Subject: Robot car chassis for school workshops

Hello,

We run central purchasing for a regional education authority. Our technical schools teach programming and control on small robot cars. We want to tender for a four-wheel mecanum chassis that drives forwards, sideways and on the spot. We expect to take 1,000 a year. Bids are compared on price, so this is a middle-priced product, but it has to survive several classes a week.

The bare chassis must fit a storage tray 290 mm wide, 250 mm long and 130 mm high, and weigh no more than 1.4 kg. It must carry 2 kg in all. On the move, the centre of that load stays within 25 mm of the middle and at most 20 mm above the top surface. When parked, pupils will put the full 2 kg on one corner, which must not leave it bent.

We need at least 0.5 m/s forwards on smooth indoor floors, and 15 mm clear under the body for cable covers. IP20 is enough.

We supply the electronics. Power is 12 V from a three-cell pack of 110 x 35 x 25 mm, and the rated draw of all the motors together is 23 W. Each motor has its own 3 A driver, which we limit to 0.25 g of acceleration and braking. Pack and drivers should ride under cover. The controller has the Arduino Uno hole pattern and must stay within reach on top.

School technicians must be able to change a wheel or a motor with hand tools and without soldering.

We assume a maker with the usual workshop for teaching equipment: machining, plastics moulding, printing, sheet metal, wood and assembly, with outside suppliers for castings, rubber, finishing, motors, wiring and fasteners.

Regards,
Central Purchasing

The designer's answer:

**What the load asks of the wheels**

I start with the moving mass: 1.2 kg of chassis, if I hold it there, plus 2 kg of load. Accelerating 3.2 kg at 0.25 g takes 3.2 x 9.81 x 0.25 = 7.9 N, or about 2 N at each wheel.

The load sits high, so tipping sets the wheelbase. Its centre is at 135 mm at worst. With the bare chassis's centre at about 50 mm, the whole has its centre at (2 x 135 + 1.2 x 50) / 3.2 = 103 mm, and 2 x 25 / 3.2 = 16 mm off the middle. With axles 100 mm apart it would tip at (50 - 16) / 103 = 0.33 g, which is little margin over the drivers' ramp. I set them 135 mm apart, and it tips at (67.5 - 16) / 103 = 0.5 g. At 0.25 g each wheel on the light axle still carries about 3 N, or the lightest 2.7 N if the load lies off toward a corner.

The parked case is 20 N on one corner of the top. The wheel below it then carries about 16 N, and the one diagonally opposite just lifts. I use 16 N as the wheel load throughout. A mecanum roller pushes along its own axis, so with full grip the floor also pushes sideways with 16 x cos 45° = 11 N.

**One level or two**

A single plate with the pack hung beneath would be lighter and lower. But drivers, controller and the pupils' own load would then share one surface, with the drivers uncovered. I use two decks with 50 mm between them. The pack and drivers go between, and the controller goes on top.

The wheels stand 65 mm high and the lower deck lies at 61 to 63 mm, so that deck has to stay between them. At 190 mm wide it clears their inner faces by 2.5 mm. Its nose reaches 15 mm ahead of the front wheels and meets a wall first. Both decks are cut in to a 90 mm waist at the sides, so a hand reaches the space between them.

For the decks I compare sheet. Two aluminium decks of 2 mm weigh about 260 g. In 2 mm steel they would weigh 260 x 7.85 / 2.7 = 756 g and take the chassis to 1.7 kg, over the limit. I estimate 74 MPa in the upper deck with 20 N on a corner, still to be tested. In 1 mm steel that becomes four times as much, 296 MPa, beyond mild steel's yield. Aluminium 6061-T6 yields at about 276 MPa, so it stays. At 1,000 a year a laser cuts all the holes without a press tool.

Four bought brass standoffs, M3 x 50, join the decks on a 49 x 58 mm rectangle. Two long cross slots in the lower deck take a strap for the pack, up to 10 mm wide and led beside the lead hole. The pack sits 10 mm ahead of the middle, which leaves the 12 mm hole behind it open for the leads. The upper deck has such a hole behind the controller.

**Four motors and the gap under them**

Each wheel needs its own motor. I choose a bought 12 V gear motor with a 30:1 spur gearbox, rated at 170 rpm and 0.13 N m. On a 65 mm wheel that gives 170 / 60 x π x 0.065 = 0.58 m/s and 0.13 / 0.0325 = 4 N, so 16 N from four against the 7.9 N needed. A 50:1 gearbox on the same motor would run at only 0.35 m/s. At 10:1 it would give about 0.043 N m, where the ramp alone needs 0.064.

Rated current is 0.47 A, so four motors draw 4 x 0.47 x 12 = 22.6 W. Stalled, each takes 2.8 A, inside its driver's 3 A.

The output shaft lies 7 mm below the motor's axis. This decides the ground clearance. The bracket's round end has a 20 mm radius, and round a central shaft it would hang 12.5 mm above the floor. With the motor raised, it clears the floor by 19.5 mm.

The wheel hangs on the 6 mm shaft with no outer bearing. The floor contact wanders almost 9 mm either way across the wheel, so I take it as 25 mm beyond the gearbox's boss. The bending moment there is 16 x 25 + 11 x 32.5 = 760 N mm, or 36 MPa in the shaft where it leaves the boss. The small rear bush takes about 48 N on 3 x 2.5 mm, which is 6 MPa. That force bends the shaft's 3.8 mm neck behind the gear: 48 x 7.5 / 5.4 = 67 MPa. Stall torque of 0.7 N m adds about 100 N at the output gear's teeth, so the gearbox's life is to be tested.

The brackets are 5052 aluminium, 2 mm thick, laser-cut and folded once. Their screws pass through the ends of slots in the lower deck. Slot and bracket hole together leave up to 0.7 mm of shift, so each bracket is squared up before tightening.

**A wheel with nine tilted axles**

Each wheel carries nine rollers at 45° on a 26 mm radius. They are barrels, 13 mm across in the middle, shaped so that together they make the wheel's round outline. Where one hands over to the next, the radius dips by less than 0.05 mm.

The rollers turn on 2 mm hardened pins held at both ends. With 16 N in the middle of a 29 mm span, a pin sees 16 x 29 / 4 / 0.785 = 148 MPa. Held at one end only, it would see twice that, and nearly four times with the load near its free end.

A hub in one piece would need slides in the mould for nine skewed holes. I split it at the middle plane instead and mould two halves in PA6. The outer half has blind seats, formed as open channels. The inner half has eyes, each made by two channels that meet from opposite sides of the mould. The halves are screwed together first. Then each roller goes between its lobes and its pin is pushed in from the inner side. The pin's 2.25 mm knurl bites into the 2.05 mm eye.

Right- and left-hand hubs are mirror images. I plan one mould for each hand, with exchangeable inserts at the lobe tips for inner and outer halves. The rollers have a nylon core with a TPU tread moulded over it, for grip and quiet running.

Hands matter in the layout too. Diagonal wheels are alike and the top rollers form an X, so each wheel turns the chassis on a lever of 67.5 + 112.5 = 180 mm. Four wheels give 4 x 4 x 0.18 = 2.9 N m. With the right-hand pair exchanged, its lever would be only 45 mm.

A brass hexagon coupler joins shaft and hub. Two set screws hold it on the shaft, one of them on the flat. A single M3 screw holds the wheel on the coupler.

**Building it and changing a motor**

The brackets go under the lower deck first, then motors, couplers and finished wheels. A red and a black lead run from each motor to a keyed plug, held in a clip stuck under the deck. No lead crosses a moving joint. Standoffs and upper deck close the chassis. All M3 screws get thread-locker.

To change a motor, the technician removes the wheel screw and wheel, loosens two set screws, pulls the coupler, takes out two motor screws, unplugs the driver's lead and snaps the motor's plug out of its clip. The motor comes out inwards, lowered a little to pass the clip. Spare motors come with leads and plug fitted.

**Against the customer's list**

- Tray: 255 wide, 215 long and 117.4 mm high over the screw heads, in 290 x 250 x 130. Met.
- Mass: 1.2 kg by reckoning, against 1.4. Met.
- 2 kg on the move: tips at 0.5 g against a 0.25 g ramp. Met. The lightest wheel needs 2 / cos 45° = 2.8 N of grip from 2.7 N of load, so it will probably slip at the full ramp. The grip is to be tested, and a gentler ramp agreed with the buyer.
- 2 kg on a parked corner: 74 MPa estimated against 276. To be tested.
- Speed: 0.58 m/s forwards at 12 V and rated load, against 0.5. Met. Sideways running and turning on the spot are to be tested.
- Clearance: 19.5 mm under the brackets, 15 needed. Met.
- Power: 22.6 W rated, of 23. Met.
- IP20: closed gearboxes, 3 mm vents in the motors' end caps where IP20 keeps out 12.5 mm, and open solder tags that carry only 12 V. Met.
- Pack and controller: 50 mm between the decks for a 25 mm pack, and Uno holes in the upper one. Met. The drivers' size isn't given, so I have to ask for it, and their fit is to be tested.
- Service without soldering: met, with pre-wired spares.
- Several classes a week: not shown. The buyer has to name the running hours for a life test of gearboxes and rollers.
- Price: not costed. At this volume the moulds weigh heavily; they, the motors and the assembly time must be priced before the bid.

Three weak spots stay open. A hand leaning on an upper corner with 100 N would give about 370 MPa and bend it; an upper deck of 3 mm would bring that to 370 x 4 / 9 = 164 MPa. There is no suspension, so a twisted frame or an uneven floor unloads a wheel and spoils the sideways track; each chassis is checked for rocking on a flat plate, and one that rocks needs a shim between a bracket and the lower deck, which isn't in the model yet. And a sudden stop without the drivers' ramp can lift the tail, so the buyer must confirm that the ramp governs every stop.

design.py (build123d, millimetres) builds the pieces and their assembly, and ends with product, the parts list, where each made piece names the folder of its shop programs. Its other words: bodies: what moves as one, the first standing still; joins: how the copies of a body hold; joints: a tree, each at 0 in the pose drawn; couples: gears, screws, belts and cables; rolls: how it runs on the floor; cables: drawn only; order: each copy with the way it comes from, and how far; show: about six seconds of the product at work; along: threaded on before the wire is fixed; carries: the load of its use; yearly: how many are made in a year; spec: the ratings, loads, sizes and flows of such a product; drives: what moves each axis; tools: tool points with their payload. Part 1 of 2:

FILE: design.py
"""Two-deck chassis on four mecanum wheels: x forward, y to the left, z up."""
from functools import cache
from math import acos, asin, atan2, cos, degrees, hypot, pi, radians, sin, tan

from build123d import *


# Chassis
WIDTH, LENGTH, HEIGHT = 255, 200, 115  # over the wheels, and to the top of the upper deck
WHEEL_D, WHEEL_W = 65, 30
AXLE_X, AXLE_Z = (LENGTH - WHEEL_D) / 2, WHEEL_D / 2
WHEEL_Y = (WIDTH - WHEEL_W) / 2  # a wheel's middle plane
SHEET = 2  # decks and brackets
STANDOFF_L, STANDOFF_AF = 50, 4.75  # the slim series, from 3/16 inch hexagon
STANDOFF_THREAD = 8  # M3 in each end
STANDOFF_GRID = (49, 58)  # the Raspberry Pi's hole pattern
UPPER_Z = HEIGHT - SHEET  # the decks' undersides
LOWER_Z = UPPER_Z - STANDOFF_L - SHEET
M3, M3_CLEAR, M3_HEAD = 3, 3.4, (5.6, 2.4)

# Decks
DECK_HALF, WAIST_HALF = 190 / 2, 90 / 2
LOWER_LENGTH, LOWER_TAIL = 195, 80  # on the centre line; the hollow tail lies that far behind the middle
UPPER_HOLLOW = 78  # both hollow ends, from the middle
BOW_HALF = 60  # half chord of the nose and the hollow ends
EAR_INNER = 47  # where an ear's inner edge meets its end
WAIST_SHORT, WAIST_LONG = 32, 39  # where the ears' inner edges meet the waist
EAR_CHAMFER, CORNER_R, TIP_R = 10, 4, 0.4
EAR_Y, UPPER_EAR_X = 70.5, 70  # middle of an ear's holes; on the lower deck they lie over the axles
FOOT_GRID, UPPER_EAR_GRID = (30, 24), 15
EAR_SLOTS = [((8, 6), (15, 12)), ((-0.5, 10), (-2, 19)), ((8, -7), (10.5, -0.5)), ((15, -12), (19, -2))]  # each twice, half a turn apart
LOWER_SPARE, UPPER_SPARE = (-11, 19.5), (-2.5, 15)  # one more hole in two of the ears
SLOT_W, SLOT_L, EAR_HOLE_D, PAIR_HOLE_D, BOARD_HOLE_D, CENTRE_HOLE_D, CABLE_HOLE_D = 4, 86, 4, 3.2, 3, 14, 12
LOWER_SLOTS_X, UPPER_SLOT_X = (-71.5, 96), 67
LOWER_CABLE_X, UPPER_CABLE_X = -55.5, -50
EDGE_GRIDS = [(55, 82), (80, 81)]
UNO_HOLES, UNO_HOLE_D = [(13.97, 2.54), (15.24, 50.8), (66.04, 7.62), (66.04, 35.56)], 3.2  # Arduino Uno, from the board's corner
UNO_CORNER = (-26.5, 27)  # the board stands on the upper deck, or hangs under the lower
BOARD_HOLES = [(-28, 12.5), (-11, 4.5), (15, 0), (35.5, 0), (39, 12), (33, -9), (33, -24.5), (43.5, -24), (-32, -23.5)]
ARROW_TIP, ARROW_BACK, ARROW_HEEL, ARROW_BARB = (78, 0), (70, 10), (60, 17.5), (53, 15.5)  # half of the lower deck's opening
ARROW_THROAT, ARROW_NECK, ARROW_TAIL = (60.5, 10), (65.5, 2), (50, 2)
DART = [(60, 0), (45, 7.5), (48, 2), (32, 10), (41, 0)]  # half of the upper deck's opening

# Motor bracket
BRACKET_W, BEND_R = 40, 2
FACE_Y = 91  # the gearbox's face, on the inside of the leg
FOOT_TOP = LOWER_Z - AXLE_Z
FOOT_L, FOOT_R, BOSS_CLEAR = 40, 3, 12.3

# Gear motor: z runs outward from its face along the output shaft, and the motor lies above it, at +y
GEARBOX_D, GEARBOX_L, CAN_D, CAN_L, CAP_T = 34, 17.5, 33, 22, 2.5
BASE_T = 2.5  # the plate that closes the gearbox
HOUSING_L, CAN_Z = GEARBOX_L - BASE_T, -GEARBOX_L
CAP_Z = CAN_Z - CAN_L
CRIMPS, CRIMP_ANGLE, CRIMP_W, CRIMP_IN, CRIMP_DEEP = 4, 30, 7, 1.5, 1.5  # tabs of the can's rim, folded into notches of the end cap
VENT_D, VENT_R, VENT_ANGLE = 3, 12, 40  # in the end cap
OFFSET, MOUNT_PITCH = 7, 27  # shaft from the motor's axis; two M3 in the face
SHAFT_D, SHAFT_L, FLAT, FLAT_L, BOSS_D, BOSS_H = 6, 21, 5.5, 12, 12, 6
FRONT_T, HOUSING_WALL, PILLAR_D, CAN_WALL = 3.5, 1, 3.6, 0.8
BUSH_D, SMALL_BUSH_D, TAIL_D, SPINDLE_D, RUNNING = 8, 5, 3, 2, 0.04  # spindles: rotor shaft and gear pins
M2, M2_HEAD, CASE_SCREW_ANGLE, CAN_SCREW_PITCH, CAN_SCREW_ANGLE = 2, 3.8, 135, 17, 150
PINION_TEETH, TOOTH_SHIFT, BACKLASH, GEAR_GAP = 12, 0.3, 0.06, 0.2
STAGES = [(0.4, 36, 5), (0.4, 36, 3.2), (0.3, 40, 2.5)]  # module, wheel's teeth, face width; from the output back
SECOND_PIN_ANGLE = 45
ROTOR_D, STACK_L, POLE_W, POLE_ARC, SHOE_T, ROTOR_HUB_D, COIL_T, AIR_GAP = 23, 10, 3.5, 100, 1.5, 7, 2, 0.4
STACK_Z, MAGNET_L, MAGNET_ARC = CAN_Z - 9.5, 14, 130
COMMUTATOR_D, COMMUTATOR_L, BRUSH, BEARING_BOSS_D = 5, 4, (3, 2.5, 2.4), 7
TAG_R, TAG_ANGLES = 12, (90, 270)  # one solder tag above the rotor, one below
TAG_L, TAG_T, TAG_W, LEAF_L = 4, 0.4, 2.4, 8
MOTOR_RPM, MOTOR_NM, STALL_NM, EFFICIENCY = 5100, 0.0059, 0.033, 0.73

# Coupler: hexagon bar, z from its inner end
COUPLER_AF, COUPLER_L, COUPLER_Y = 12, 20, 98.5
REAM_L, PILOT_D, PILOT_L, DRILL_POINT = 13.2, 5.8, 13.8, 118  # the shaft's chamfer stops where the reaming ends
COUPLER_CHAMFER, MOUTH_CHAMFER = 1.2, 0.3
SET_SCREW_Z, SET_SCREW_L, SET_SCREW_ANGLES = 5.5, 4, (90, 210)  # M3, the first bears on the shaft's flat

# Rollers
ROLLERS, SKEW, PIN_CIRCLE_R = 9, 45, 26
ROLLER_R, ROLLER_L, TREAD_END_R = WHEEL_D / 2 - PIN_CIRCLE_R, 28.5, 4.95
FLANGE_D, FLANGE_T, FLANGE_R, END_PLAY = 8.4, 0.9, 0.4, 0.25
TREAD_L = ROLLER_L - 2 * FLANGE_T
CORE_D, CORE_BORE, CORE_MOUTH, FLANGE_DRAFT = 5.6, 2.2, 0.4, 0.1  # a straight bore with a lead-in at each end
PIN_D, PIN_L, PIN_CHAMFER = 2, 35, 0.6
KNURL_CRESTS, KNURL_D, KNURL_L, KNURL_RUN_OUT = 2.25, 2.15, 3, 0.3  # the pin's tail: over its crests, and as it is drawn, bedded in the inner lobe

# Hub: z from the wheel's middle plane
HUB_TOP = WHEEL_W / 2
CUP_R, CUP_TOP, MOUTH_R, RING_R, DOME_R, MOUTH_FILLET = 14.4, 11, 17.5, 18.8, 23.3, 0.8
RING_H = 0.4  # the ring round the recess stands so far above the dome
LOBE_FACE = ROLLER_L / 2 + END_PLAY  # along the pin from the roller's middle
PIN_BORE, PIN_TIP = PIN_D + 0.05, LOBE_FACE + 2.9  # the plain shank slips through the inner lobe, and its tip stops in the outer
TIP_WALL = PIN_TIP - PIN_CHAMFER + PIN_BORE / 2  # the wall on which the tip's chamfer lies
EYE_AT, EYE_END = LOBE_FACE + 2.1, LOBE_FACE + 3.2  # in the inner lobe: where the pin's two channels meet, and where its funnel begins
SEAT_FUNNEL, EYE_FUNNEL, FUNNEL_ANGLE, CHANNEL_H, SHUT_OFF = 0.6, 2.5, 30, 6, 3
WIDEST_Z = LOBE_FACE * cos(radians(SKEW))  # dome and lobes are widest here
LOBE_TIP, LOBE_TIP_R = (25.7, LOBE_FACE * sin(radians(SKEW))), 4
LOBE_ROOT, LOBE_ROOT_R, LOBE_BLEND, VALLEY_ANGLE = (17.6, 14.4), 4.25, 1.2, 18
NOTCH_END, NOTCH_MID = 5.6, 7.6  # a notch's flank from the pin, at the lobe's face and at the roller's middle
NOTCH_FLOOR = [(19.4, 6), (21.7, 10.2), (22.1, 16)]  # floor and flank keep 0.5 from the tread
HUB_WALL, HUB_FLOOR, RIM_Z, DRAFT, ROOT_R = 1.8, 1.5, 8.6, 1, 0.5
GROOVE = [(18.3, 12.9), (19.3, 12.9), (19.7, RIM_Z)]  # cores the rim out from behind
LOBE_CORE, LOBE_CORE_W, LOBE_CORE_Z = ((21.6, 12.8), (15, 11.8)), 3.4, 12.5
SLEEVE_AF, SLEEVE_WALL, SLEEVE_H, LEAD_IN = COUPLER_AF + 0.2, 1.4, 5.5, 0.3
HUB_SCREWS, HUB_SCREW_R, HUB_SCREW_ANGLE = 3, 10.7, 30
POST_D, POST_PLAY, COLLAR_H, HUB_SCREW_CLEAR, HUB_SCREW_PILOT = 4.6, 0.2, 0.5, 2.4, 1.75

# Hub centre
CENTRE_R, CENTRE_RIM_Z, CENTRE_CROWN_Z, CENTRE_EDGE_R, CENTRE_BORE = 14.1, 11.5, 12.8, 0.6, 7.5
SPOKES, WINDOW_IN, WINDOW_OUT, WINDOW_CORNER = 8, (5.7, 1.05), (12.3, 3.3), 0.7  # a window's inner and outer corner
SPOKE_EDGE_R = 0.4
SEAT_Z = COUPLER_Y + COUPLER_L - WHEEL_Y  # the centre bears on the coupler's end
WEB_T, SCREW_SEAT_T, SKIRT_T = 1.5, 2, 1.4

# Motor leads
PLUG, PLUG_PITCH, PLUG_WALL, PLUG_MOUTH = (7.5, 5, 14), 2.5, 0.8, 7  # two-way keyed plug
PLUG_AHEAD, PLUG_Y = 9, 33  # where the leads enter it: ahead of the axle, and from the centre line
PLUG_RIB, RIB_PLAY, RIB_LEAD_IN = (1, 1.5), 0.1, 0.4  # a rib on each side at each end of the clip
CLIP_PAD, CLIP_T, CLIP_L, CLIP_LEG = 16, 1, 8, 0.8
BARB, BARB_LAND, BARB_RAMP, BARB_ANGLE = 0.5, 0.3, 1.2, 30
LEAD_D, LEAD_BEND = 1.4, 5

# Fore or aft, left or right, the wheel's hand, its angle, and the centre's place on its three posts.
# Diagonal wheels are alike and the top rollers form an X, so each wheel turns the chassis on a lever of AXLE_X + WHEEL_Y = 180.
CORNERS = {"front left": (1, 1, 1, 0, 0), "front right": (1, -1, -1, 4, 0), "rear left": (-1, 1, -1, 0, 0), "rear right": (-1, -1, 1, 28, 2)}

UP = (Align.CENTER, Align.CENTER, Align.MIN)
DOWN = (Align.CENTER, Align.CENTER, Align.MAX)
MOTOR_AXIS = Vector(0, OFFSET)
SLOPE = tan(radians(DRAFT))


def both_sides(points):
    """A half outline and its mirror image in the x axis, as one run."""
    return [*points, *[(x, -y) for x, y in reversed(points) if y]]


def polar(radius, angle):
    return Vector(radius * cos(radians(angle)), radius * sin(radians(angle)))


def round_corners(sketch, corners, radius):
    fillet([v for v in sketch.vertices() if any(hypot(v.X - x, abs(v.Y) - y) < 0.01 for x, y in corners)], radius)


# Decks and brackets

def waist_holes(way, cable_x):
    """The holes that both decks have; way = -1 mirrors the board holes fore and aft."""
    with BuildSketch() as holes:
        Circle(CENTRE_HOLE_D / 2)
        with Locations((cable_x, 0)):
            Circle(CABLE_HOLE_D / 2)
        with Locations(*[(way * x, y) for x, y in BOARD_HOLES]):
            Circle(BOARD_HOLE_D / 2)
        with Locations(*[(way * (UNO_CORNER[0] + x), UNO_CORNER[1] - y) for x, y in UNO_HOLES]):
            Circle(UNO_HOLE_D / 2)
        for grid in (STANDOFF_GRID, *EDGE_GRIDS):
            with GridLocations(*grid, 2, 2):
                Circle(M3_CLEAR / 2)
    return holes.sketch


def arrow_opening():
    with BuildSketch() as arrow:
        with BuildLine() as half:
            ThreePointArc(ARROW_TIP, ARROW_BACK, ARROW_HEEL)
            Line(ARROW_HEEL, ARROW_BARB)
            ThreePointArc(ARROW_BARB, ARROW_THROAT, ARROW_NECK)
            Line(ARROW_NECK, ARROW_TAIL)
            mirror(half.line, Plane.XZ)
            Line(*both_sides([ARROW_TAIL]))
        make_face()
        fillet(arrow.vertices(), TIP_R)
    return arrow.sketch


def dart_opening():
    with BuildSketch() as dart:
        Polygon(*both_sides(DART), align=None)
        fillet(dart.vertices(), TIP_R)
    return dart.sketch


def make_lower_deck():
    nose, cut = LOWER_LENGTH - LOWER_TAIL, DECK_HALF - EAR_CHAMFER
    bay = [(EAR_INNER, DECK_HALF), (WAIST_LONG, WAIST_HALF), (-WAIST_SHORT, WAIST_HALF), (-EAR_INNER, DECK_HALF)]
    with BuildPart() as deck:
        with BuildSketch() as plate:
            with BuildLine():
                side = Polyline((DECK_HALF, BOW_HALF), (DECK_HALF, cut), (cut, DECK_HALF), *bay, (-cut, DECK_HALF), (-DECK_HALF, cut), (-DECK_HALF, BOW_HALF))
                mirror(side, Plane.XZ)
                ThreePointArc((DECK_HALF, BOW_HALF), (nose, 0), (DECK_HALF, -BOW_HALF))
                ThreePointArc((-DECK_HALF, BOW_HALF), (-LOWER_TAIL, 0), (-DECK_HALF, -BOW_HALF))
            make_face()
            round_corners(plate, bay, CORNER_R)
            for fore, left, *_ in CORNERS.values():
                with Locations((fore * AXLE_X, left * EAR_Y)):
                    Circle(M3_CLEAR / 2, mode=Mode.SUBTRACT)
                    for ends in EAR_SLOTS:
                        for way in (1, -1):
                            a, b = (Vector(way * fore * x, way * left * y) for x, y in ends)
                            SlotCenterPoint((a + b) / 2, b, SLOT_W, mode=Mode.SUBTRACT)
            with Locations(*both_sides([(AXLE_X + LOWER_SPARE[0], EAR_Y + LOWER_SPARE[1])])):
                Circle(M3_CLEAR / 2, mode=Mode.SUBTRACT)
            with Locations(*[(x, 0) for x in LOWER_SLOTS_X]):
                SlotOverall(SLOT_L, SLOT_W, rotation=90, mode=Mode.SUBTRACT)
            add(waist_holes(1, LOWER_CABLE_X), mode=Mode.SUBTRACT)
            add(arrow_opening(), mode=Mode.SUBTRACT)
        extrude(amount=SHEET)
    return deck.part


def make_upper_deck():
    corners = [(DECK_HALF, DECK_HALF), (EAR_INNER, DECK_HALF), (WAIST_SHORT, WAIST_HALF), (-WAIST_LONG, WAIST_HALF), (-EAR_INNER, DECK_HALF), (-DECK_HALF, DECK_HALF)]
    with BuildPart() as deck:
        with BuildSketch() as plate:
            with BuildLine():
                side = Polyline((DECK_HALF, BOW_HALF), *corners, (-DECK_HALF, BOW_HALF))
                mirror(side, Plane.XZ)
                for fore in (1, -1):
                    ThreePointArc((fore * DECK_HALF, BOW_HALF), (fore * UPPER_HOLLOW, 0), (fore * DECK_HALF, -BOW_HALF))
            make_face()
            round_corners(plate, corners, CORNER_R)
            with GridLocations(2 * UPPER_EAR_X, 2 * EAR_Y, 2, 2):
                Circle(M3_CLEAR / 2, mode=Mode.SUBTRACT)
                with GridLocations(UPPER_EAR_GRID, UPPER_EAR_GRID, 2, 2):
                    Circle(EAR_HOLE_D / 2, mode=Mode.SUBTRACT)
                for grid in (FOOT_GRID, FOOT_GRID[::-1]):
                    with GridLocations(*grid, 2, 2):
                        Circle(PAIR_HOLE_D / 2, mode=Mode.SUBTRACT)
            with Locations(*both_sides([(-UPPER_EAR_X - UPPER_SPARE[0], EAR_Y + UPPER_SPARE[1])])):
                Circle(M3_CLEAR / 2, mode=Mode.SUBTRACT)
            with GridLocations(2 * UPPER_SLOT_X, 0, 2, 1):
                SlotOverall(SLOT_L, SLOT_W, rotation=90, mode=Mode.SUBTRACT)
            add(waist_holes(-1, UPPER_CABLE_X), mode=Mode.SUBTRACT)
            add(dart_opening(), mode=Mode.SUBTRACT)
        extrude(amount=SHEET)
    return deck.part


def bracket_outline(top):
    """The leg with its round end and its holes, up to the height top."""
    with BuildSketch() as leg:
        with Locations(MOTOR_AXIS):
            Circle(BRACKET_W / 2)
            Rectangle(BRACKET_W, top - OFFSET, align=(Align.CENTER, Align.MIN))
            with GridLocations(MOUNT_PITCH, 0, 2, 1):
                Circle(M3_CLEAR / 2, mode=Mode.SUBTRACT)
        Circle(BOSS_CLEAR / 2, mode=Mode.SUBTRACT)
    return leg.sketch


def make_motor_bracket():
    under, toe = FOOT_TOP - SHEET, SHEET - FOOT_L
    with BuildPart() as bracket:
        with BuildSketch(Plane.YZ) as angle:
            Polygon((-BRACKET_W, 0), (under, 0), (under, toe), (FOOT_TOP, toe), (FOOT_TOP, SHEET), (-BRACKET_W, SHEET), align=None)
            fillet(angle.vertices().sort_by_distance((under, 0))[0], BEND_R)
            fillet(angle.vertices().sort_by_distance((FOOT_TOP, SHEET))[0], BEND_R + SHEET)
        extrude(amount=BRACKET_W / 2, both=True)
        extrude(bracket_outline(FOOT_TOP), FOOT_L, both=True, mode=Mode.INTERSECT)
        fillet(bracket.edges().filter_by(Axis.Y).group_by(Axis.Z)[0], FOOT_R)
        with Locations(Plane((0, FOOT_TOP, EAR_Y - FACE_Y), x_dir=(1, 0, 0), z_dir=(0, 1, 0))), GridLocations(*FOOT_GRID, 2, 2):
            Hole(M3_CLEAR / 2, SHEET)
    return bracket.part


def make_standoff():
    with BuildPart() as standoff:
        Cylinder(0.59 * STANDOFF_AF, STANDOFF_L, align=UP)
        chamfer(standoff.edges().filter_by(GeomType.CIRCLE), 0.08 * STANDOFF_AF)
        with BuildSketch():
            RegularPolygon(STANDOFF_AF / 2, 6, major_radius=False, rotation=30)
        extrude(amount=STANDOFF_L, mode=Mode.INTERSECT)
        with Locations((0, 0, 0), (0, 0, STANDOFF_L - STANDOFF_THREAD)):
            Cylinder(M3 / 2, STANDOFF_THREAD, align=UP, mode=Mode.SUBTRACT)
    return standoff.part


# Wheel

def make_coupler():
    corner = COUPLER_AF / 2 / cos(radians(30)) + 0.1
    point = PILOT_L + (PILOT_D - M3) / 2 / tan(radians(DRILL_POINT / 2))
    with BuildPart() as coupler:
        with BuildSketch(Plane.XZ):
            Polygon((SHAFT_D / 2 + MOUTH_CHAMFER, 0), (corner - COUPLER_CHAMFER, 0), (corner, COUPLER_CHAMFER),
                    (corner, COUPLER_L - COUPLER_CHAMFER), (corner - COUPLER_CHAMFER, COUPLER_L), (M3 / 2, COUPLER_L), (M3 / 2, point),
                    (PILOT_D / 2, PILOT_L), (PILOT_D / 2, REAM_L), (SHAFT_D / 2, REAM_L), (SHAFT_D / 2, MOUTH_CHAMFER), align=None)  # 6 H7 for the motor's D shaft
        revolve(axis=Axis.Z)
        with BuildSketch():
            RegularPolygon(COUPLER_AF / 2, 6, major_radius=False)
        extrude(amount=COUPLER_L, mode=Mode.INTERSECT)
        for angle in SET_SCREW_ANGLES:
            with Locations(Plane((0, 0, SET_SCREW_Z), z_dir=polar(1, angle))):
                Cylinder(M3 / 2, COUPLER_AF, align=UP, mode=Mode.SUBTRACT)
    return coupler.part


def pin_plane(hand=1):
    """The first roller's frame in the hub: z along its pin, x away from the wheel's axis."""
    return Plane((PIN_CIRCLE_R, 0, 0), x_dir=(1, 0, 0), z_dir=(0, hand * sin(radians(SKEW)), cos(radians(SKEW))))


def beside_pin(along, across):
    """The hub's y and z of a point so far along the first pin, and so far across it toward the hub's face."""
    point = pin_plane().from_local_coords((0, -across, along))
    return point.Y, point.Z


def lobe():
    """A round-ended finger from the dome to the end of the first pin."""
    tip, root = Vector(*LOBE_TIP, WIDEST_Z), Vector(*LOBE_ROOT, WIDEST_Z)
    span = (root - tip).length
    lean = degrees(asin((LOBE_ROOT_R - LOBE_TIP_R) / span))
    with BuildPart() as finger:
        with BuildSketch(Plane(tip, x_dir=root - tip, z_dir=(root - tip).cross(Vector(0, 0, -1)))):
            with BuildLine():
                nose = CenterArc((0, 0), LOBE_TIP_R, 90 + lean, 90 - lean)
                heel = CenterArc((span, 0), LOBE_ROOT_R, 0, 90 + lean)
                Line(nose @ 0, heel @ 1)
                Line(nose @ 1, heel @ 0)
            make_face()
        revolve(axis=Axis(tip, root - tip))
    return finger.part


@cache
def roller_notches():
    """A V for each roller's end: one side is its lobe's face, the other follows the roller."""
    with BuildPart() as notches:
        with BuildSketch(Plane.YZ.offset(CUP_R)):
            Polygon(beside_pin(LOBE_FACE, NOTCH_END), beside_pin(0, NOTCH_MID), beside_pin(LOBE_FACE, -NOTCH_MID), align=None)
        notch = extrude(amount=WHEEL_D / 2 - CUP_R, dir=(1, 0, 0), mode=Mode.PRIVATE)
        with PolarLocations(0, ROLLERS):
            add(notch)
        with BuildSketch(Plane.XZ):
            Polygon((0, 0), (NOTCH_FLOOR[0][0], 0), *NOTCH_FLOOR, (0, NOTCH_FLOOR[-1][1]), align=None)
        revolve(axis=Axis.Z, mode=Mode.SUBTRACT)
    return notches.part


@cache
def hub_star():
    """The dome and its lobes, blended and still solid."""
    under = 2 * WIDEST_Z - HUB_TOP
    with BuildPart() as star:
        with BuildSketch(Plane.XZ.rotated((0, 0, VALLEY_ANGLE))):
            with BuildLine():
                Polyline((RING_R, HUB_TOP), (0, HUB_TOP), (0, under), (RING_R, under))
                ThreePointArc((RING_R, HUB_TOP), (DOME_R, WIDEST_Z), (RING_R, under))
            make_face()
        revolve(axis=Axis.Z)
        with PolarLocations(0, ROLLERS):
            add(lobe())
        fillet(star.edges().filter_by(GeomType.BSPLINE), LOBE_BLEND)
        split(bisect_by=Plane.XY.offset(RIM_Z))
    return star.part


def lobe_core():
    """Hollows the first lobe from behind"""
    with BuildPart() as hollow:
        with BuildSketch(Plane.XY.offset(LOBE_CORE_Z)):
            a, b = (Vector(p) for p in LOBE_CORE)
            SlotCenterPoint((a + b) / 2, a, LOBE_CORE_W)
        extrude(amount=RIM_Z - 1 - LOBE_CORE_Z, taper=-2 * DRAFT)
    return hollow.part


@cache
def hub_blank():
    """A right-hand half without its pin seats. Two halves, face to face, make a hub; each one's collars enter the other's wide holes."""
    foot = CUP_R - SLOPE * CUP_TOP
    with BuildPart() as hub:
        add(hub_star())
        add(roller_notches(), mode=Mode.SUBTRACT)
        with PolarLocations(0, ROLLERS):
            add(lobe_core(), mode=Mode.SUBTRACT)
        with BuildSketch(Plane.XZ):  # the step round the ring
            Polygon((RING_R, HUB_TOP + RING_H), (RING_R + 2 * RING_H, HUB_TOP - RING_H), (DOME_R, HUB_TOP - RING_H), (DOME_R, HUB_TOP + RING_H), align=None)
        revolve(axis=Axis.Z, mode=Mode.SUBTRACT)
        with BuildSketch(Plane.XZ):
            Polygon((0, 0), (GROOVE[-1][0] + SLOPE * RIM_Z, 0), *GROOVE[::-1], (0, GROOVE[0][1]), align=None)
        revolve(axis=Axis.Z, mode=Mode.SUBTRACT)
        with BuildSketch(Plane.XZ):  # barrel
            Polygon((0, 0), (foot + HUB_WALL, 0), (CUP_R + HUB_WALL, CUP_TOP - 1), (GROOVE[0][0] + 0.4, GROOVE[0][1] + 0.4), (0, GROOVE[0][1] + 0.4), align=None)
        revolve(axis=Axis.Z)
        with BuildSketch(Plane.XZ) as recess:
            Polygon((0, HUB_FLOOR), (foot, HUB_FLOOR), (CUP_R, CUP_TOP), (MOUTH_R, HUB_TOP), (0, HUB_TOP), align=None)
            round_corners(recess, [(foot, HUB_FLOOR)], ROOT_R)
        revolve(axis=Axis.Z, mode=Mode.SUBTRACT)
        fillet(hub.edges().group_by(Axis.Z)[-1].sort_by(SortBy.LENGTH)[0], MOUTH_FILLET)
        with BuildSketch(Plane.XY.offset(HUB_FLOOR)):
            RegularPolygon(SLEEVE_AF / 2 + SLEEVE_WALL, 6, major_radius=False)
        extrude(amount=SLEEVE_H - HUB_FLOOR, taper=DRAFT)
        fillet(hub.edges(Select.LAST).group_by(Axis.Z)[0], ROOT_R)
        with BuildSketch():
            RegularPolygon(SLEEVE_AF / 2, 6, major_radius=False)
        extrude(amount=SLEEVE_H, mode=Mode.SUBTRACT)
        chamfer(hub.faces().filter_by(Plane.XY).filter_by_position(Axis.Z, SLEEVE_H, SLEEVE_H)[0].inner_wires()[0].edges(), LEAD_IN)
        with PolarLocations(HUB_SCREW_R, HUB_SCREWS, HUB_SCREW_ANGLE):
            Cylinder((POST_D + POST_PLAY) / 2, HUB_FLOOR, align=UP, mode=Mode.SUBTRACT)
        with PolarLocations(HUB_SCREW_R, HUB_SCREWS, -HUB_SCREW_ANGLE):
            Cone(POST_D / 2 - LEAD_IN, POST_D / 2, COLLAR_H, align=DOWN)
            Cylinder(HUB_SCREW_CLEAR / 2, 2 * HUB_FLOOR, mode=Mode.SUBTRACT)
    return hub.part


def channel_section(radius):
    with BuildSketch() as section:
        with BuildLine():
            bed = CenterArc((0, 0), radius, 180 + SHUT_OFF, 180 - 2 * SHUT_OFF)
            Polyline(bed @ 0, bed @ 0 - bed % 0 * CHANNEL_H, bed @ 1 + bed % 1 * CHANNEL_H, bed @ 1)
        make_face()
    return section.sketch


def channel(length, funnel=0):
    """A round bed for the pin between two drafted flanks: along z from its mouth, and open toward y."""
    with BuildPart() as bed:
        extrude(channel_section(PIN_BORE / 2), length)
        if funnel:
            extrude(channel_section(PIN_BORE / 2 + funnel * tan(radians(FUNNEL_ANGLE))), funnel, taper=FUNNEL_ANGLE)
    return bed.part


def upright(along):
    """A wall that crosses the first pin's axis so far along it, and stands along the hub's axis but for its draft."""
    return Plane(pin_plane().offset(along).origin, z_dir=(0, cos(radians(SHUT_OFF)), sin(radians(SHUT_OFF))))


def pin_seat(inner):
    """The first lobe's channel from its face: a round bed and two flanks for the pin, as far as an upright wall.
    In the outer lobe the pin's tip stops on the channel's end with its chamfer on that wall, so that it is held on all four sides"""
    bed = channel(LOBE_TIP_R) if inner else channel(PIN_TIP - LOBE_FACE, SEAT_FUNNEL)
    with BuildPart() as seat:
        with Locations(pin_plane().offset(LOBE_FACE)):
            add(bed)
        split(bisect_by=upright(EYE_AT if inner else TIP_WALL), keep=Keep.BOTTOM)
    return seat.part


def pin_entry():
    """The inner lobe's second channel, from its back. The two meet in an eye that grips the pin all round and needs no slide in the mould."""
    # The inner lobes are open at their backs, so that the pins go in one by one after the hub is shut
    bed = channel(EYE_END + EYE_FUNNEL - LOBE_FACE, EYE_FUNNEL)
    with BuildPart() as entry:
        with Locations(pin_plane().offset(EYE_END + EYE_FUNNEL).reverse()):
            add(bed)
        split(bisect_by=upright(EYE_AT), keep=Keep.TOP)
    return entry.part


@cache
def hub_half(inner, hand):
    seat, entry = pin_seat(inner), pin_entry()
    with BuildPart() as hub:
        add(hub_blank())
        with PolarLocations(0, ROLLERS):
            add(seat, mode=Mode.SUBTRACT)
            if inner:
                add(entry, mode=Mode.SUBTRACT)
        if hand < 0:
            mirror(about=Plane.XZ, mode=Mode.REPLACE)
    return hub.part


def make_hub_half_right():
    return hub_half(False, 1)


def make_hub_half_left():
    return hub_half(False, -1)


def make_inner_half_right():
    return hub_half(True, 1)


def make_inner_half_left():
    return hub_half(True, -1)


def make_hub_centre():
    foot, edge_z = CENTRE_R - SLOPE * CENTRE_RIM_Z, CENTRE_RIM_Z - CENTRE_EDGE_R
    (inner, inner_half), (outer, outer_half) = WINDOW_IN, WINDOW_OUT
    with BuildPart() as centre:
        with BuildSketch(Plane.XZ) as section:
            with BuildLine():
                Polyline((CENTRE_BORE / 2, CENTRE_CROWN_Z), (CENTRE_BORE / 2 - 0.1, SEAT_Z + SCREW_SEAT_T), (M3_CLEAR / 2, SEAT_Z + SCREW_SEAT_T), (M3_CLEAR / 2, SEAT_Z),
                         (foot - SKIRT_T - 0.1, SEAT_Z), (foot - SKIRT_T, HUB_FLOOR), (foot, HUB_FLOOR), (CENTRE_R, edge_z))
                RadiusArc((CENTRE_R, edge_z), (CENTRE_R - CENTRE_EDGE_R, CENTRE_RIM_Z), -CENTRE_EDGE_R * 1.05)
                TangentArc((CENTRE_BORE / 2, CENTRE_CROWN_Z), (CENTRE_R - CENTRE_EDGE_R, CENTRE_RIM_Z), tangent=(1, 0))
            make_face()
            round_corners(section, [(CENTRE_BORE / 2 - 0.1, SEAT_Z + SCREW_SEAT_T), (foot - SKIRT_T - 0.1, SEAT_Z), (foot, HUB_FLOOR)], ROOT_R)
        revolve(axis=Axis.Z)
        with BuildSketch(Plane.XY.offset(SEAT_Z + WEB_T)) as window:
            with BuildLine():
                Polyline((outer, outer_half), (inner, inner_half), (inner, -inner_half), (outer, -outer_half))
                RadiusArc((outer, outer_half), (outer, -outer_half), hypot(outer, outer_half))
            make_face()
            fillet(window.vertices(), WINDOW_CORNER)
        pocket = extrude(amount=CENTRE_CROWN_Z - SEAT_Z, taper=-DRAFT, mode=Mode.PRIVATE)
        with PolarLocations(0, SPOKES):
            add(pocket, mode=Mode.SUBTRACT)
        crown = centre.faces().sort_by(lambda face: len(face.inner_wires()))[-1]
        fillet([edge for rim in crown.inner_wires() for edge in rim.edges()], SPOKE_EDGE_R)
        fillet([edge for floor in centre.faces().filter_by(Plane.XY).filter_by_position(Axis.Z, SEAT_Z + WEB_T, SEAT_Z + WEB_T) for edge in floor.edges()], ROOT_R)
        with Locations((0, 0, COLLAR_H)), PolarLocations(HUB_SCREW_R, HUB_SCREWS, HUB_SCREW_ANGLE):  # screw posts
            Cone(POST_D / 2, POST_D / 2 + 0.06, SEAT_Z - COLLAR_H, align=UP)
            Cylinder(HUB_SCREW_PILOT / 2, SEAT_Z - COLLAR_H, align=UP, mode=Mode.SUBTRACT)
    return centre.part


def make_roller_core():
    end, neck = ROLLER_L / 2, TREAD_L / 2
    with BuildPart() as core:
        with BuildSketch(Plane.XZ) as section:
            Polygon(*both_sides([(CORE_BORE / 2, end - CORE_MOUTH), (CORE_BORE / 2 + CORE_MOUTH, end), (FLANGE_D / 2, end), (FLANGE_D / 2, neck),
                                 (CORE_D / 2, neck - FLANGE_DRAFT)]), align=None)
            round_corners(section, [(FLANGE_D / 2, end)], FLANGE_R)
        revolve(axis=Axis.Z)
    return core.part


def make_roller_tread():
    """A barrel whose outline, seen along the wheel's axis, lies on the wheel's circle."""
    end = TREAD_L / 2
    with BuildPart() as tread:
        with BuildSketch(Plane.XZ):
            with BuildLine():
                Polyline(*both_sides([(TREAD_END_R, end), (FLANGE_D / 2, end), (CORE_D / 2, end - FLANGE_DRAFT)]))
                ThreePointArc((TREAD_END_R, end), (ROLLER_R, 0), (TREAD_END_R, -end))
            make_face()
        revolve(axis=Axis.Z)
    return tread.part


# Gear motor, bought as one unit: three spur stages in front of a 520 motor

def centre_distance(stage):
    module, teeth, _ = STAGES[stage]
    return module * (teeth + PINION_TEETH) / 2


def stage_z(stage):
    """The underside of a stage's wheel."""
    return -FRONT_T - sum(width + GEAR_GAP for *_, width in STAGES[:stage + 1])


def gear_axes():
    """The output shaft, the second and the first cluster, and the rotor."""
    second = polar(centre_distance(0), SECOND_PIN_ANGLE)
    span, reach, other = second - MOTOR_AXIS, centre_distance(2), centre_distance(1)
    turn = acos((reach ** 2 + span.length ** 2 - other ** 2) / (2 * reach * span.length))
    return [Vector(), second, MOTOR_AXIS + polar(reach, degrees(atan2(span.Y, span.X) + turn)), MOTOR_AXIS]


def gear_places(angle):
    """Each of those four, turned into mesh with the output shaft at that angle."""
    axes, angles = gear_axes(), [angle]
    for (_, teeth, _), a, b in zip(STAGES, axes, axes[1:]):
        line = degrees(atan2(b.Y - a.Y, b.X - a.X))
        angles.append(line + 180 + (180 - (angles[-1] - line) * teeth) / PINION_TEETH)
    return [Pos(axis) * Rot(0, 0, turn) for axis, turn in zip(axes, angles)]


def gear_outline(module, teeth, shift):
    """Involute teeth of 20 degrees, the first on the x axis."""
    pressure, pitch = radians(20), module * teeth / 2
    base, tip, root = pitch * cos(pressure), pitch + module * (1 + shift), pitch - module * (1.25 - shift)

    def half_tooth(radius):
        roll = acos(min(base / radius, 1))
        return degrees((module * (pi / 2 + 2 * shift * tan(pressure)) - BACKLASH / 2) / (2 * pitch) + tan(pressure) - pressure - tan(roll) + roll)

    flank = [(r, half_tooth(r)) for r in (root, (root + tip) / 2, tip)]
    with BuildSketch() as gear:
        with BuildLine():
            for k in range(teeth):
                at, following = 360 * k / teeth, 360 * (k + 1) / teeth
                rise, fall = ([polar(r, at + side * a) for r, a in flank] for side in (-1, 1))
                add([Edge.make_three_point_arc(*rise), Edge.make_line(rise[-1], fall[-1]), Edge.make_three_point_arc(*fall),
                     Edge.make_line(fall[0], polar(root, following - flank[0][1]))])
        make_face()
    return gear.sketch


def add_gear(stage, pinion=False):
    module, teeth, width = STAGES[stage]
    outline = gear_outline(module, PINION_TEETH, TOOTH_SHIFT) if pinion else gear_outline(module, teeth, -TOOTH_SHIFT)
    extrude(Pos(0, 0, stage_z(stage)) * outline, width, dir=(0, 0, 1))


def pair(pitch, angle):
    return [MOTOR_AXIS + polar(pitch / 2, angle + half) for half in (0, 180)]


def make_gearbox_housing():
    with BuildPart() as housing:
        with Locations(MOTOR_AXIS):
            Cylinder(GEARBOX_D / 2, GEARBOX_L, align=DOWN)
        chamfer(housing.edges().filter_by(GeomType.CIRCLE), 0.3)
        with Locations((0, OFFSET, -FRONT_T)):
            Cylinder(GEARBOX_D / 2 - HOUSING_WALL, GEARBOX_L, align=DOWN, mode=Mode.SUBTRACT)
        Cylinder(BOSS_D / 2, BOSS_H, align=UP)
        Hole(BUSH_D / 2)
        with Locations(*pair(MOUNT_PITCH, 0)):
            Hole(M3 / 2, FRONT_T)
        with Locations(*pair(MOUNT_PITCH, CASE_SCREW_ANGLE)):
            Cylinder(PILLAR_D / 2, HOUSING_L, align=DOWN)
            CounterSinkHole(M2 / 2, M2_HEAD / 2, HOUSING_L, 90)
        with Locations((0, 0, -FRONT_T)), Locations(*gear_axes()[1:3]):
            Cylinder(SPINDLE_D / 2, SPINDLE_D, align=UP, mode=Mode.SUBTRACT)
    return housing.part


def make_gearbox_base():
    with BuildPart() as base, Locations((0, 0, -HOUSING_L)):
        with Locations(MOTOR_AXIS):
            Cylinder(GEARBOX_D / 2 - HOUSING_WALL, BASE_T, align=DOWN)
            chamfer(base.edges().filter_by(GeomType.CIRCLE), 0.3)
            Hole(BEARING_BOSS_D / 2)
        Hole(SMALL_BUSH_D / 2)
        with Locations(*gear_axes()[1:3]):
            Hole(SPINDLE_D / 2)
        with Locations(*pair(MOUNT_PITCH, CASE_SCREW_ANGLE)):
            Hole(M2 / 2)
        with Locations(*pair(CAN_SCREW_PITCH, CAN_SCREW_ANGLE)):
            CounterSinkHole(M2 / 2, M2_HEAD / 2, BASE_T, 90)
    return base.part


def make_sleeve(outside, bore, length):
    """A sintered bush or a pin, from z = 0 up."""
    with BuildPart() as sleeve:
        Cylinder(outside / 2, length, align=UP)
        if bore:
            Hole(bore / 2)
    return sleeve.part


def make_gearbox_screw(length):
    with BuildPart() as screw:
        Cone(M2 / 2, M2_HEAD / 2, (M2_HEAD - M2) / 2, align=DOWN)
        Cylinder(M2 / 2, length, align=DOWN)
        Box(0.4, 2, 0.7, align=DOWN, mode=Mode.SUBTRACT)
    return screw.part


def make_output_shaft():
    with BuildPart() as shaft:
        with Locations((0, 0, SHAFT_L)):
            Cylinder(SHAFT_D / 2, SHAFT_L - stage_z(0), align=DOWN)
        chamfer(shaft.edges().group_by(Axis.Z)[-1], 0.4)
        with Locations((0, FLAT - SHAFT_D / 2, SHAFT_L)):
            Box(SHAFT_D, SHAFT_D, FLAT_L, align=(Align.CENTER, Align.MIN, Align.MAX), mode=Mode.SUBTRACT)
        add_gear(0)
        Cylinder(TAIL_D / 2 + 0.4, HOUSING_L - GEAR_GAP / 2, align=DOWN)
        Cylinder(TAIL_D / 2, -CAN_Z - GEAR_GAP, align=DOWN)
    return shaft.part


def make_cluster_gear(stage):
    """The wheel of a stage and the pinion of the next, on one hub that reaches both plates."""
    with BuildPart() as cluster:
        add_gear(stage)
        add_gear(stage - 1, pinion=True)
        with Locations((0, 0, -FRONT_T - GEAR_GAP / 2)):
            Cylinder(SPINDLE_D / 2 + 0.7, HOUSING_L - FRONT_T - GEAR_GAP, align=DOWN)
        Hole((SPINDLE_D + RUNNING) / 2, HOUSING_L)
    return cluster.part


def make_motor_pinion():
    with BuildPart() as pinion:
        add_gear(2, pinion=True)
        Hole(SPINDLE_D / 2, HOUSING_L)
    return pinion.part


def crimp_notches(top):
    """The four notches round the motor's end, from the end cap's face up to that height."""
    with BuildPart() as notches, Locations((0, 0, top)), PolarLocations(CAN_D / 2, CRIMPS, CRIMP_ANGLE):
        Box(2 * CRIMP_IN, CRIMP_W, top - CAP_Z + CAP_T, align=DOWN)
    return notches.part


def make_motor_can():
    with BuildPart() as tabs:
        add(crimp_notches(CAP_Z + CRIMP_DEEP + CAN_WALL))
        with Locations((0, 0, CAP_Z)):
            Cylinder(CAN_D / 2, CAN_L, align=UP, mode=Mode.INTERSECT)
    with BuildPart() as can:
        with Locations((0, 0, CAN_Z)):
            Cylinder(CAN_D / 2, CAN_L, align=DOWN)
            fillet(can.edges().group_by(Axis.Z)[-1], 1)
            with Locations((0, 0, -CAN_WALL)):
                Cylinder(CAN_D / 2 - CAN_WALL, CAN_L, align=DOWN, mode=Mode.SUBTRACT)
            Cylinder(BEARING_BOSS_D / 2, BASE_T - CAN_WALL, align=UP)
            Hole(SMALL_BUSH_D / 2, BASE_T)
            with PolarLocations(CAN_SCREW_PITCH / 2, 2, CAN_SCREW_ANGLE):
                Hole(M2 / 2, BASE_T)
        add(tabs.part)
        add(crimp_notches(CAP_Z + CRIMP_DEEP), mode=Mode.SUBTRACT)
    return can.part


def ring_sector(inner, outer, arc):
    with BuildSketch() as sector:
        with BuildLine():
            a, b = (CenterArc((0, 0), r, -arc / 2, arc) for r in (inner, outer))
            Line(a @ 0, b @ 0)
            Line(a @ 1, b @ 1)
        make_face()
    return sector.sketch


def make_magnet():
    with BuildPart() as magnet:
        with BuildSketch(Plane.XY.offset(STACK_Z)):
            add(ring_sector(ROTOR_D / 2 + AIR_GAP, CAN_D / 2 - CAN_WALL, MAGNET_ARC))
        extrude(amount=MAGNET_L / 2, both=True)
    return magnet.part


def make_rotor():
    """The three-pole stack on its shaft."""
    with BuildPart() as rotor:
        with BuildSketch(Plane.XY.offset(STACK_Z)):
            Circle(ROTOR_HUB_D / 2)
            with PolarLocations(0, 3):
                Rectangle((ROTOR_D - SHOE_T) / 2, POLE_W, align=(Align.MIN, Align.CENTER))
                add(ring_sector(ROTOR_D / 2 - SHOE_T, ROTOR_D / 2, POLE_ARC))
        extrude(amount=STACK_L / 2, both=True)
        with Locations((0, 0, stage_z(1) - GEAR_GAP)):
            Cylinder(SPINDLE_D / 2, stage_z(1) - CAP_Z + BASE_T, align=DOWN)
    return rotor.part


def make_winding():
    inner, outer = ROTOR_HUB_D / 2, ROTOR_D / 2 - SHOE_T - 1
    with BuildPart() as coil:
        with BuildSketch(Plane.YZ.offset(inner)), Locations((0, STACK_Z)):
            RectangleRounded(POLE_W + 2 * COIL_T, STACK_L + 2 * COIL_T, COIL_T)
            Rectangle(POLE_W, STACK_L, mode=Mode.SUBTRACT)
        extrude(amount=outer - inner)
    return coil.part


def make_commutator():
    with BuildPart() as commutator:
        Cylinder(COMMUTATOR_D / 2, COMMUTATOR_L, align=UP)
        Hole(SPINDLE_D / 2)
        with PolarLocations(COMMUTATOR_D / 2, 3):
            Box(0.8, 0.3, COMMUTATOR_L, align=UP, mode=Mode.SUBTRACT)
    return commutator.part


def make_brush():
    with BuildPart() as brush:
        with Locations((COMMUTATOR_D / 2 - 0.3, 0, CAP_Z + COMMUTATOR_L / 2)):
            Box(*BRUSH, align=(Align.MIN, Align.CENTER, Align.CENTER))
        with Locations((0, 0, CAP_Z)):
            Cylinder(COMMUTATOR_D / 2 + 0.01, COMMUTATOR_L, align=UP, mode=Mode.SUBTRACT)
    return brush.part


def make_motor_terminal():
    """The brush's leaf, which runs on through the end cap as a solder tag."""
    heel, middle = COMMUTATOR_D / 2 - 0.3 + BRUSH[0], CAP_Z + COMMUTATOR_L / 2
    with BuildPart() as terminal:
        with BuildSketch(Plane.XY.offset(middle)):
            with BuildLine():
                bow = (TAG_R - heel - TAG_T / 2) / 2
                FilletPolyline((heel + TAG_T / 2, -TAG_W / 2), (heel + TAG_T / 2, LEAF_L), (TAG_R, LEAF_L), (TAG_R, -TAG_W / 2), radius=bow - 0.1)
            trace(line_width=TAG_T)
        extrude(amount=TAG_W / 2, both=True)
        with Locations((TAG_R, 0, middle)):
            Box(TAG_T, TAG_W, middle - CAP_Z + CAP_T + TAG_L, align=DOWN)
    return terminal.part


def make_end_cap():
    bore = CAN_D / 2 - CAN_WALL
    with BuildPart() as cap:
        with Locations((0, 0, CAP_Z)):
            Cylinder(CAN_D / 2, CAP_T, align=DOWN)
            fillet(cap.edges().group_by(Axis.Z)[0], 0.5)
            Cylinder(bore, CAP_T, align=UP)
            Cylinder(bore - 1.2, CAP_T, align=UP, mode=Mode.SUBTRACT)
            Cylinder(BEARING_BOSS_D / 2, 2 * CAP_T, align=DOWN)
            Hole(SMALL_BUSH_D / 2, CAP_T + 1)
            with PolarLocations(VENT_R, 2, VENT_ANGLE):
                Hole(VENT_D / 2, CAP_T)
            with PolarLocations(TAG_R, 2, TAG_ANGLES[0]):
                Box(TAG_T, TAG_W, CAP_T, align=DOWN, mode=Mode.SUBTRACT)
        add(crimp_notches(CAP_Z + CRIMP_DEEP + CAN_WALL), mode=Mode.SUBTRACT)
    return cap.part


# Leads and standard parts

def make_lead_plug():
    """Its mouth opens at -z; the leads are crimped in at z = 0. Its ribs bear on the clip's ends, so no push or pull reaches the leads."""
    (wide, high, long), (proud, rib) = PLUG, PLUG_RIB
    with BuildPart() as plug:
        with Locations(*[(0, 0, end * (CLIP_L / 2 + RIB_PLAY + rib / 2) - long / 2) for end in (1, -1)]):
            Box(wide + 2 * proud, high, rib)
        chamfer(plug.edges().filter_by(Axis.X).group_by(Axis.Y)[-1], RIB_LEAD_IN)
        Box(wide, high, long, align=DOWN)
        with Locations((0, 0, -long)):
            Box(wide - 2 * PLUG_WALL, high - 2 * PLUG_WALL, PLUG_MOUTH, align=UP, mode=Mode.SUBTRACT)
            with Locations((0, -high / 2)):
                Box(2 * PLUG_WALL, 3 * PLUG_WALL, PLUG_MOUTH, align=UP, mode=Mode.SUBTRACT)  # keyway
        with Locations((0, 0, PLUG_MOUTH - long)), GridLocations(PLUG_PITCH, 0, 2, 1):
            Box(0.64, 0.64, PLUG_MOUTH - 1, align=DOWN)
    return plug.part


def make_plug_clip():
    """An adhesive pad with two barbed legs; the plug snaps in from -y with about 11 N."""
    side, top = PLUG[0] / 2, PLUG[1] / 2
    foot = -top - BARB_LAND - BARB_RAMP
    with BuildPart() as clip:
        with BuildSketch():
            Polygon((side, top), (side, -top), (side - BARB, -top), (side - BARB, -top - BARB_LAND), (side - BARB + BARB_RAMP * tan(radians(BARB_ANGLE)), foot),
                    (side + CLIP_LEG, foot), (side + CLIP_LEG, top), align=None)
            mirror(about=Plane.YZ)
        extrude(amount=CLIP_L / 2, both=True)
        with Locations((0, top + CLIP_T / 2)):
            Box(CLIP_PAD, CLIP_T, CLIP_PAD)
    return clip.part


def make_pan_screw(d, length, head_d, head_h):
    with BuildPart() as screw:
        Cylinder(head_d / 2, head_h, align=UP)
        fillet(screw.edges().group_by(Axis.Z)[-1], 0.55 * head_h)
        Cylinder(d / 2, length, align=DOWN)
        with Locations((0, 0, head_h)), PolarLocations(0, 2, angular_range=180):
            Box(0.55 * head_d, 0.12 * head_d, 0.6 * head_h, align=DOWN, mode=Mode.SUBTRACT)  # cross recess
    return screw.part


def make_set_screw():
    with BuildPart() as screw:
        Cylinder(M3 / 2, SET_SCREW_L, align=DOWN)
        chamfer(screw.edges().group_by(Axis.Z)[0], 0.4)
        with BuildSketch():
            RegularPolygon(1.5 / 2, 6, major_radius=False)
        extrude(amount=-1.5, mode=Mode.SUBTRACT)
    return screw.part


def make_nut():
    with BuildPart() as nut:
        with BuildSketch():
            RegularPolygon(5.5 / 2, 6, major_radius=False)
            Circle(M3 / 2, mode=Mode.SUBTRACT)
        extrude(amount=2.4)
    return nut.part


def make_roller_pin():
    """Its tip lies at z = 0; the knurl is drawn plain"""
    shank, knurl = PIN_D / 2, KNURL_D / 2
    with BuildPart() as pin:
        with BuildSketch(Plane.XZ):
            Polygon((0, 0), (shank - PIN_CHAMFER, 0), (shank, -PIN_CHAMFER), (shank, KNURL_L + KNURL_RUN_OUT - PIN_L), (knurl, KNURL_L - PIN_L),
                    (knurl, -PIN_L), (0, -PIN_L), align=None)
        revolve(axis=Axis.Z)
    return pin.part


# Places

def axle(fore, left, y):
    """A frame on a corner's axle: z outward, y up."""
    return Plane((fore * AXLE_X, left * y, AXLE_Z), x_dir=(-left, 0, 0), z_dir=(0, left, 0)).location


def turned(angle):
    return Rot(0, 0, angle)

FLIP = Rot(180, 0, 0)
FACES = [axle(fore, left, FACE_Y) for fore, left, *_ in CORNERS.values()]
MOTORS = [face * Pos(MOTOR_AXIS) for face in FACES]
TRAINS = [[face * place for place in gear_places(corner[3])] for face, corner in zip(FACES, CORNERS.values())]
COUPLERS = [axle(fore, left, COUPLER_Y) * turned(angle) for fore, left, _, angle, _ in CORNERS.values()]
WHEELS = [(axle(fore, left, WHEEL_Y) * turned(angle), hand) for fore, left, hand, angle, _ in CORNERS.values()]
CENTRES = [wheel * turned((hand - 1) * HUB_SCREW_ANGLE + corner[4] * 360 / HUB_SCREWS) for (wheel, hand), corner in zip(WHEELS, CORNERS.values())]
PINS = [wheel * turned(k * 360 / ROLLERS) * pin_plane(hand).location for wheel, hand in WHEELS for k in range(ROLLERS)]
POSTS = GridLocations(*STANDOFF_GRID, 2, 2).locations
FOOT_BOLTS = [Pos(fore * AXLE_X, left * EAR_Y, LOWER_Z) * at for fore, left, *_ in CORNERS.values() for at in GridLocations(*FOOT_GRID, 2, 2).locations]
PLUGS = [Plane((fore * AXLE_X + PLUG_AHEAD, left * PLUG_Y, LOWER_Z - CLIP_T - PLUG[1] / 2), x_dir=(-left, 0, 0), z_dir=(0, left, 0)).location for fore, left, *_ in CORNERS.values()]

if __name__ == "__main__":
    bracket, standoff, coupler, centre = make_motor_bracket(), make_standoff(), make_coupler(), make_hub_centre()
    right_half, left_half = make_hub_half_right(), make_hub_half_left()
    right_inner, left_inner = make_inner_half_right(), make_inner_half_left()
    core, tread, pin = make_roller_core(), make_roller_tread(), make_roller_pin()
    housing, base, shaft, pinion = make_gearbox_housing(), make_gearbox_base(), make_output_shaft(), make_motor_pinion()
    second_cluster, first_cluster = make_cluster_gear(1), make_cluster_gear(2)
    output_bush, tail_bush = make_sleeve(BUSH_D, SHAFT_D + RUNNING, FRONT_T + BOSS_H), make_sleeve(SMALL_BUSH_D, TAIL_D + RUNNING, BASE_T)
    rotor_bush, gear_pin = make_sleeve(SMALL_BUSH_D, SPINDLE_D + RUNNING, BASE_T), make_sleeve(SPINDLE_D, 0, SPINDLE_D - FRONT_T - CAN_Z)
    case_screw, can_screw = make_gearbox_screw(-CAN_Z), make_gearbox_screw(BASE_T + CAN_WALL)
    can, magnet, rotor, winding, commutator = make_motor_can(), make_magnet(), make_rotor(), make_winding(), make_commutator()
    brush, terminal, cap, plug, clip = make_brush(), make_motor_terminal(), make_end_cap(), make_lead_plug(), make_plug_clip()
    m3x5, m3x6, m3x8 = (make_pan_screw(M3, length, *M3_HEAD) for length in (5, 6, 8))
    hub_screw, set_screw, nut = make_pan_screw(2.2, 6.5, 4.2, 1.8), make_set_screw(), make_nut()
    set_screw_tips = zip(SET_SCREW_ANGLES, (FLAT - SHAFT_D / 2, SHAFT_D / 2))
    set_screw_seats = [Plane(polar(tip + SET_SCREW_L, angle) + (0, 0, SET_SCREW_Z), z_dir=polar(1, angle)).location for angle, tip in set_screw_tips]
    assembly = Compound(children=[
        Pos(0, 0, LOWER_Z) * make_lower_deck(),  # Lower deck-1
        Pos(0, 0, UPPER_Z) * make_upper_deck(),  # Upper deck-1
        *[Pos(0, 0, LOWER_Z + SHEET) * at * standoff for at in POSTS],  # Standoff
        *[level * m3x6 for at in POSTS for level in (Pos(0, 0, LOWER_Z) * at * FLIP, Pos(0, 0, HEIGHT) * at)],  # Standoff screw
        *[face * bracket for face in FACES],  # Motor bracket
        *[at * Pos(0, 0, SHEET) * m3x8 for at in FOOT_BOLTS],  # Bracket screw
        *[at * Pos(0, 0, -SHEET) * FLIP * nut for at in FOOT_BOLTS],  # Bracket nut
        *[face * Pos(at + (0, 0, SHEET)) * m3x5 for face in FACES for at in pair(MOUNT_PITCH, 0)],  # Motor screw
        *[face * housing for face in FACES],  # Gearbox housing
        *[face * base for face in FACES],  # Gearbox base
        *[face * Pos(at) * case_screw for face in FACES for at in pair(MOUNT_PITCH, CASE_SCREW_ANGLE)],  # Case screw
        *[face * Pos(at - (0, 0, HOUSING_L)) * can_screw for face in FACES for at in pair(CAN_SCREW_PITCH, CAN_SCREW_ANGLE)],  # Can screw
        *[face * Pos(0, 0, -FRONT_T) * output_bush for face in FACES],  # Output bush
        *[face * Pos(0, 0, CAN_Z) * tail_bush for face in FACES],  # Tail bush
        *[face * Pos(at + (0, 0, CAN_Z)) * gear_pin for face in FACES for at in gear_axes()[1:3]],  # Gear pin
        *[train[0] * shaft for train in TRAINS],  # Output shaft
        *[train[1] * second_cluster for train in TRAINS],  # Second cluster gear
        *[train[2] * first_cluster for train in TRAINS],  # First cluster gear
        *[train[3] * pinion for train in TRAINS],  # Motor pinion
        *[train[3] * rotor for train in TRAINS],  # Rotor
        *[train[3] * turned(angle) * winding for train in TRAINS for angle in (0, 120, 240)],  # Winding
        *[train[3] * Pos(0, 0, CAP_Z + GEAR_GAP) * commutator for train in TRAINS],  # Commutator
        *[motor * can for motor in MOTORS],  # Motor can
        *[motor * turned(angle) * magnet for motor in MOTORS for angle in TAG_ANGLES],  # Magnet
        *[motor * Pos(0, 0, z) * rotor_bush for motor in MOTORS for z in (CAN_Z - CAN_WALL, CAP_Z - BASE_T)],  # Rotor bush
        *[motor * cap for motor in MOTORS],  # End cap
        *[motor * turned(angle) * brush for motor in MOTORS for angle in TAG_ANGLES],  # Brush
        *[motor * turned(angle) * terminal for motor in MOTORS for angle in TAG_ANGLES],  # Motor terminal
        *[at * coupler for at in COUPLERS],  # Coupler
        *[at * seat * set_screw for at in COUPLERS for seat in set_screw_seats],  # Set screw
        *[wheel * right_half for wheel, hand in WHEELS if hand > 0],  # Hub half right
        *[wheel * left_half for wheel, hand in WHEELS if hand < 0],  # Hub half left
        *[wheel * FLIP * right_inner for wheel, hand in WHEELS if hand > 0],  # Inner half right
        *[wheel * FLIP * left_inner for wheel, hand in WHEELS if hand < 0],  # Inner half left
        *[at * centre for at in CENTRES],  # Hub centre
        *[at * post * Pos(0, 0, -HUB_FLOOR) * FLIP * hub_screw for at in CENTRES for post in PolarLocations(HUB_SCREW_R, HUB_SCREWS, HUB_SCREW_ANGLE).locations],  # Hub screw
        *[at * Pos(0, 0, SEAT_Z + SCREW_SEAT_T) * m3x6 for at in CENTRES],  # Wheel screw
        *[at * Pos(0, 0, PIN_TIP) * pin for at in PINS],  # Roller pin
        *[at * core for at in PINS],  # Roller core
        *[at * tread for at in PINS],  # Roller tread
        *[at * Pos(0, 0, -PLUG[2] / 2) * clip for at in PLUGS],  # Plug clip
        *[at * plug for at in PLUGS],  # Lead plug
    ])


GEAR_MOTOR = "gear motor 34 mm, spur gearbox 30:1, 12 V, 170 rpm, 0.13 N m"
RATIOS = [teeth / PINION_TEETH for _, teeth, _ in STAGES]
RATIO = RATIOS[0] * RATIOS[1] * RATIOS[2]
PAYLOAD_KG = 2
# On the move, the full payload has its centre within LOAD_ZONE of the decks' middle and at most 20 above the upper deck, and the drivers
# ramp at RAMP_G at most (0.25 s from full speed). The chassis then tips at 0.5 g, and no wheel carries under 2.5 N.
# All of it on one ear is a load for the chassis at rest only: the far wheel then just lifts.
LOAD_ZONE, RAMP_G = 25, 0.25
SHOW_RUN = 300
DECK_BLACK, HUB_BLACK, SCREW_BLACK = "#34363a anodised", "#3c3e45 plastic", "blackened steel"

# Pieces of one gear motor: copies in it, material, finish
MOTOR_PIECES = {
    "Gearbox housing": (1, "zinc", "zinc"), "Gearbox base": (1, "zinc", "zinc"), "Case screw": (2, "steel", "zinc steel"), "Can screw": (2, "steel", "zinc steel"),
    "Output bush": (1, "sintered bronze", "bronze"), "Tail bush": (1, "sintered bronze", "bronze"), "Gear pin": (2, "steel", "steel"), "Output shaft": (1, "steel", "steel"),
    "Second cluster gear": (1, "steel", "steel"), "First cluster gear": (1, "steel", "steel"), "Motor pinion": (1, "phosphor bronze", "bronze"),
    "Rotor": (1, "steel", "steel"), "Winding": (3, "copper", "copper"), "Commutator": (1, "copper", "copper"), "Motor can": (1, "steel", "zinc steel"),
    "Magnet": (2, "ferrite", "#2a2a2a plastic"), "Rotor bush": (2, "sintered bronze", "bronze"), "End cap": (1, "PA6", "#26272a plastic"),
    "Brush": (2, "carbon", "#1e1e1e plastic"), "Motor terminal": (2, "phosphor bronze", "brass")}
MOTOR_THREADS = [{"male": False, "d": M3, "pitch": 0.5, "from": list(at), "to": list(at - (0, 0, FRONT_T))} for at in pair(MOUNT_PITCH, 0)]
STANDOFF_THREADS = [{"male": False, "d": M3, "pitch": 0.5, "from": [0, 0, a], "to": [0, 0, b]} for a, b in ((0, STANDOFF_THREAD), (STANDOFF_L, STANDOFF_L - STANDOFF_THREAD))]


def copies(piece, corner, each=1):
    """The names of a piece's copies at one corner."""
    return [f"{piece}-{corner * each + k + 1}" for k in range(each)]


def one(piece, corner):
    return copies(piece, corner)[0]


def hub_halves(corner):
    """The inner and the outer half at one corner."""
    hands = [hand for _, hand in WHEELS]
    side, before = "right" if hands[corner] > 0 else "left", hands[:corner].count(hands[corner])
    return one(f"Inner half {side}", before), one(f"Hub half {side}", before)


def spot(place, *point):
    return [round(v, 4) for v in (place * Pos(*point)).position]


def way(place, *direction):
    return [round(v, 6) for v in (place * Pos(*direction)).position - place.position]


def hinge(name, on, place):
    return {"name": name, "type": "hinge", "on": on, "moves": name, "at": spot(place, 0, 0, 0), "axis": way(place, 0, 0, 1)}


bodies, joints, couples, drives, joins, cables, wheel_steps = {"frame": ["Lower deck-1"]}, [], [], [], [], [], []
order = [{"put": ["Lower deck-1"]}]
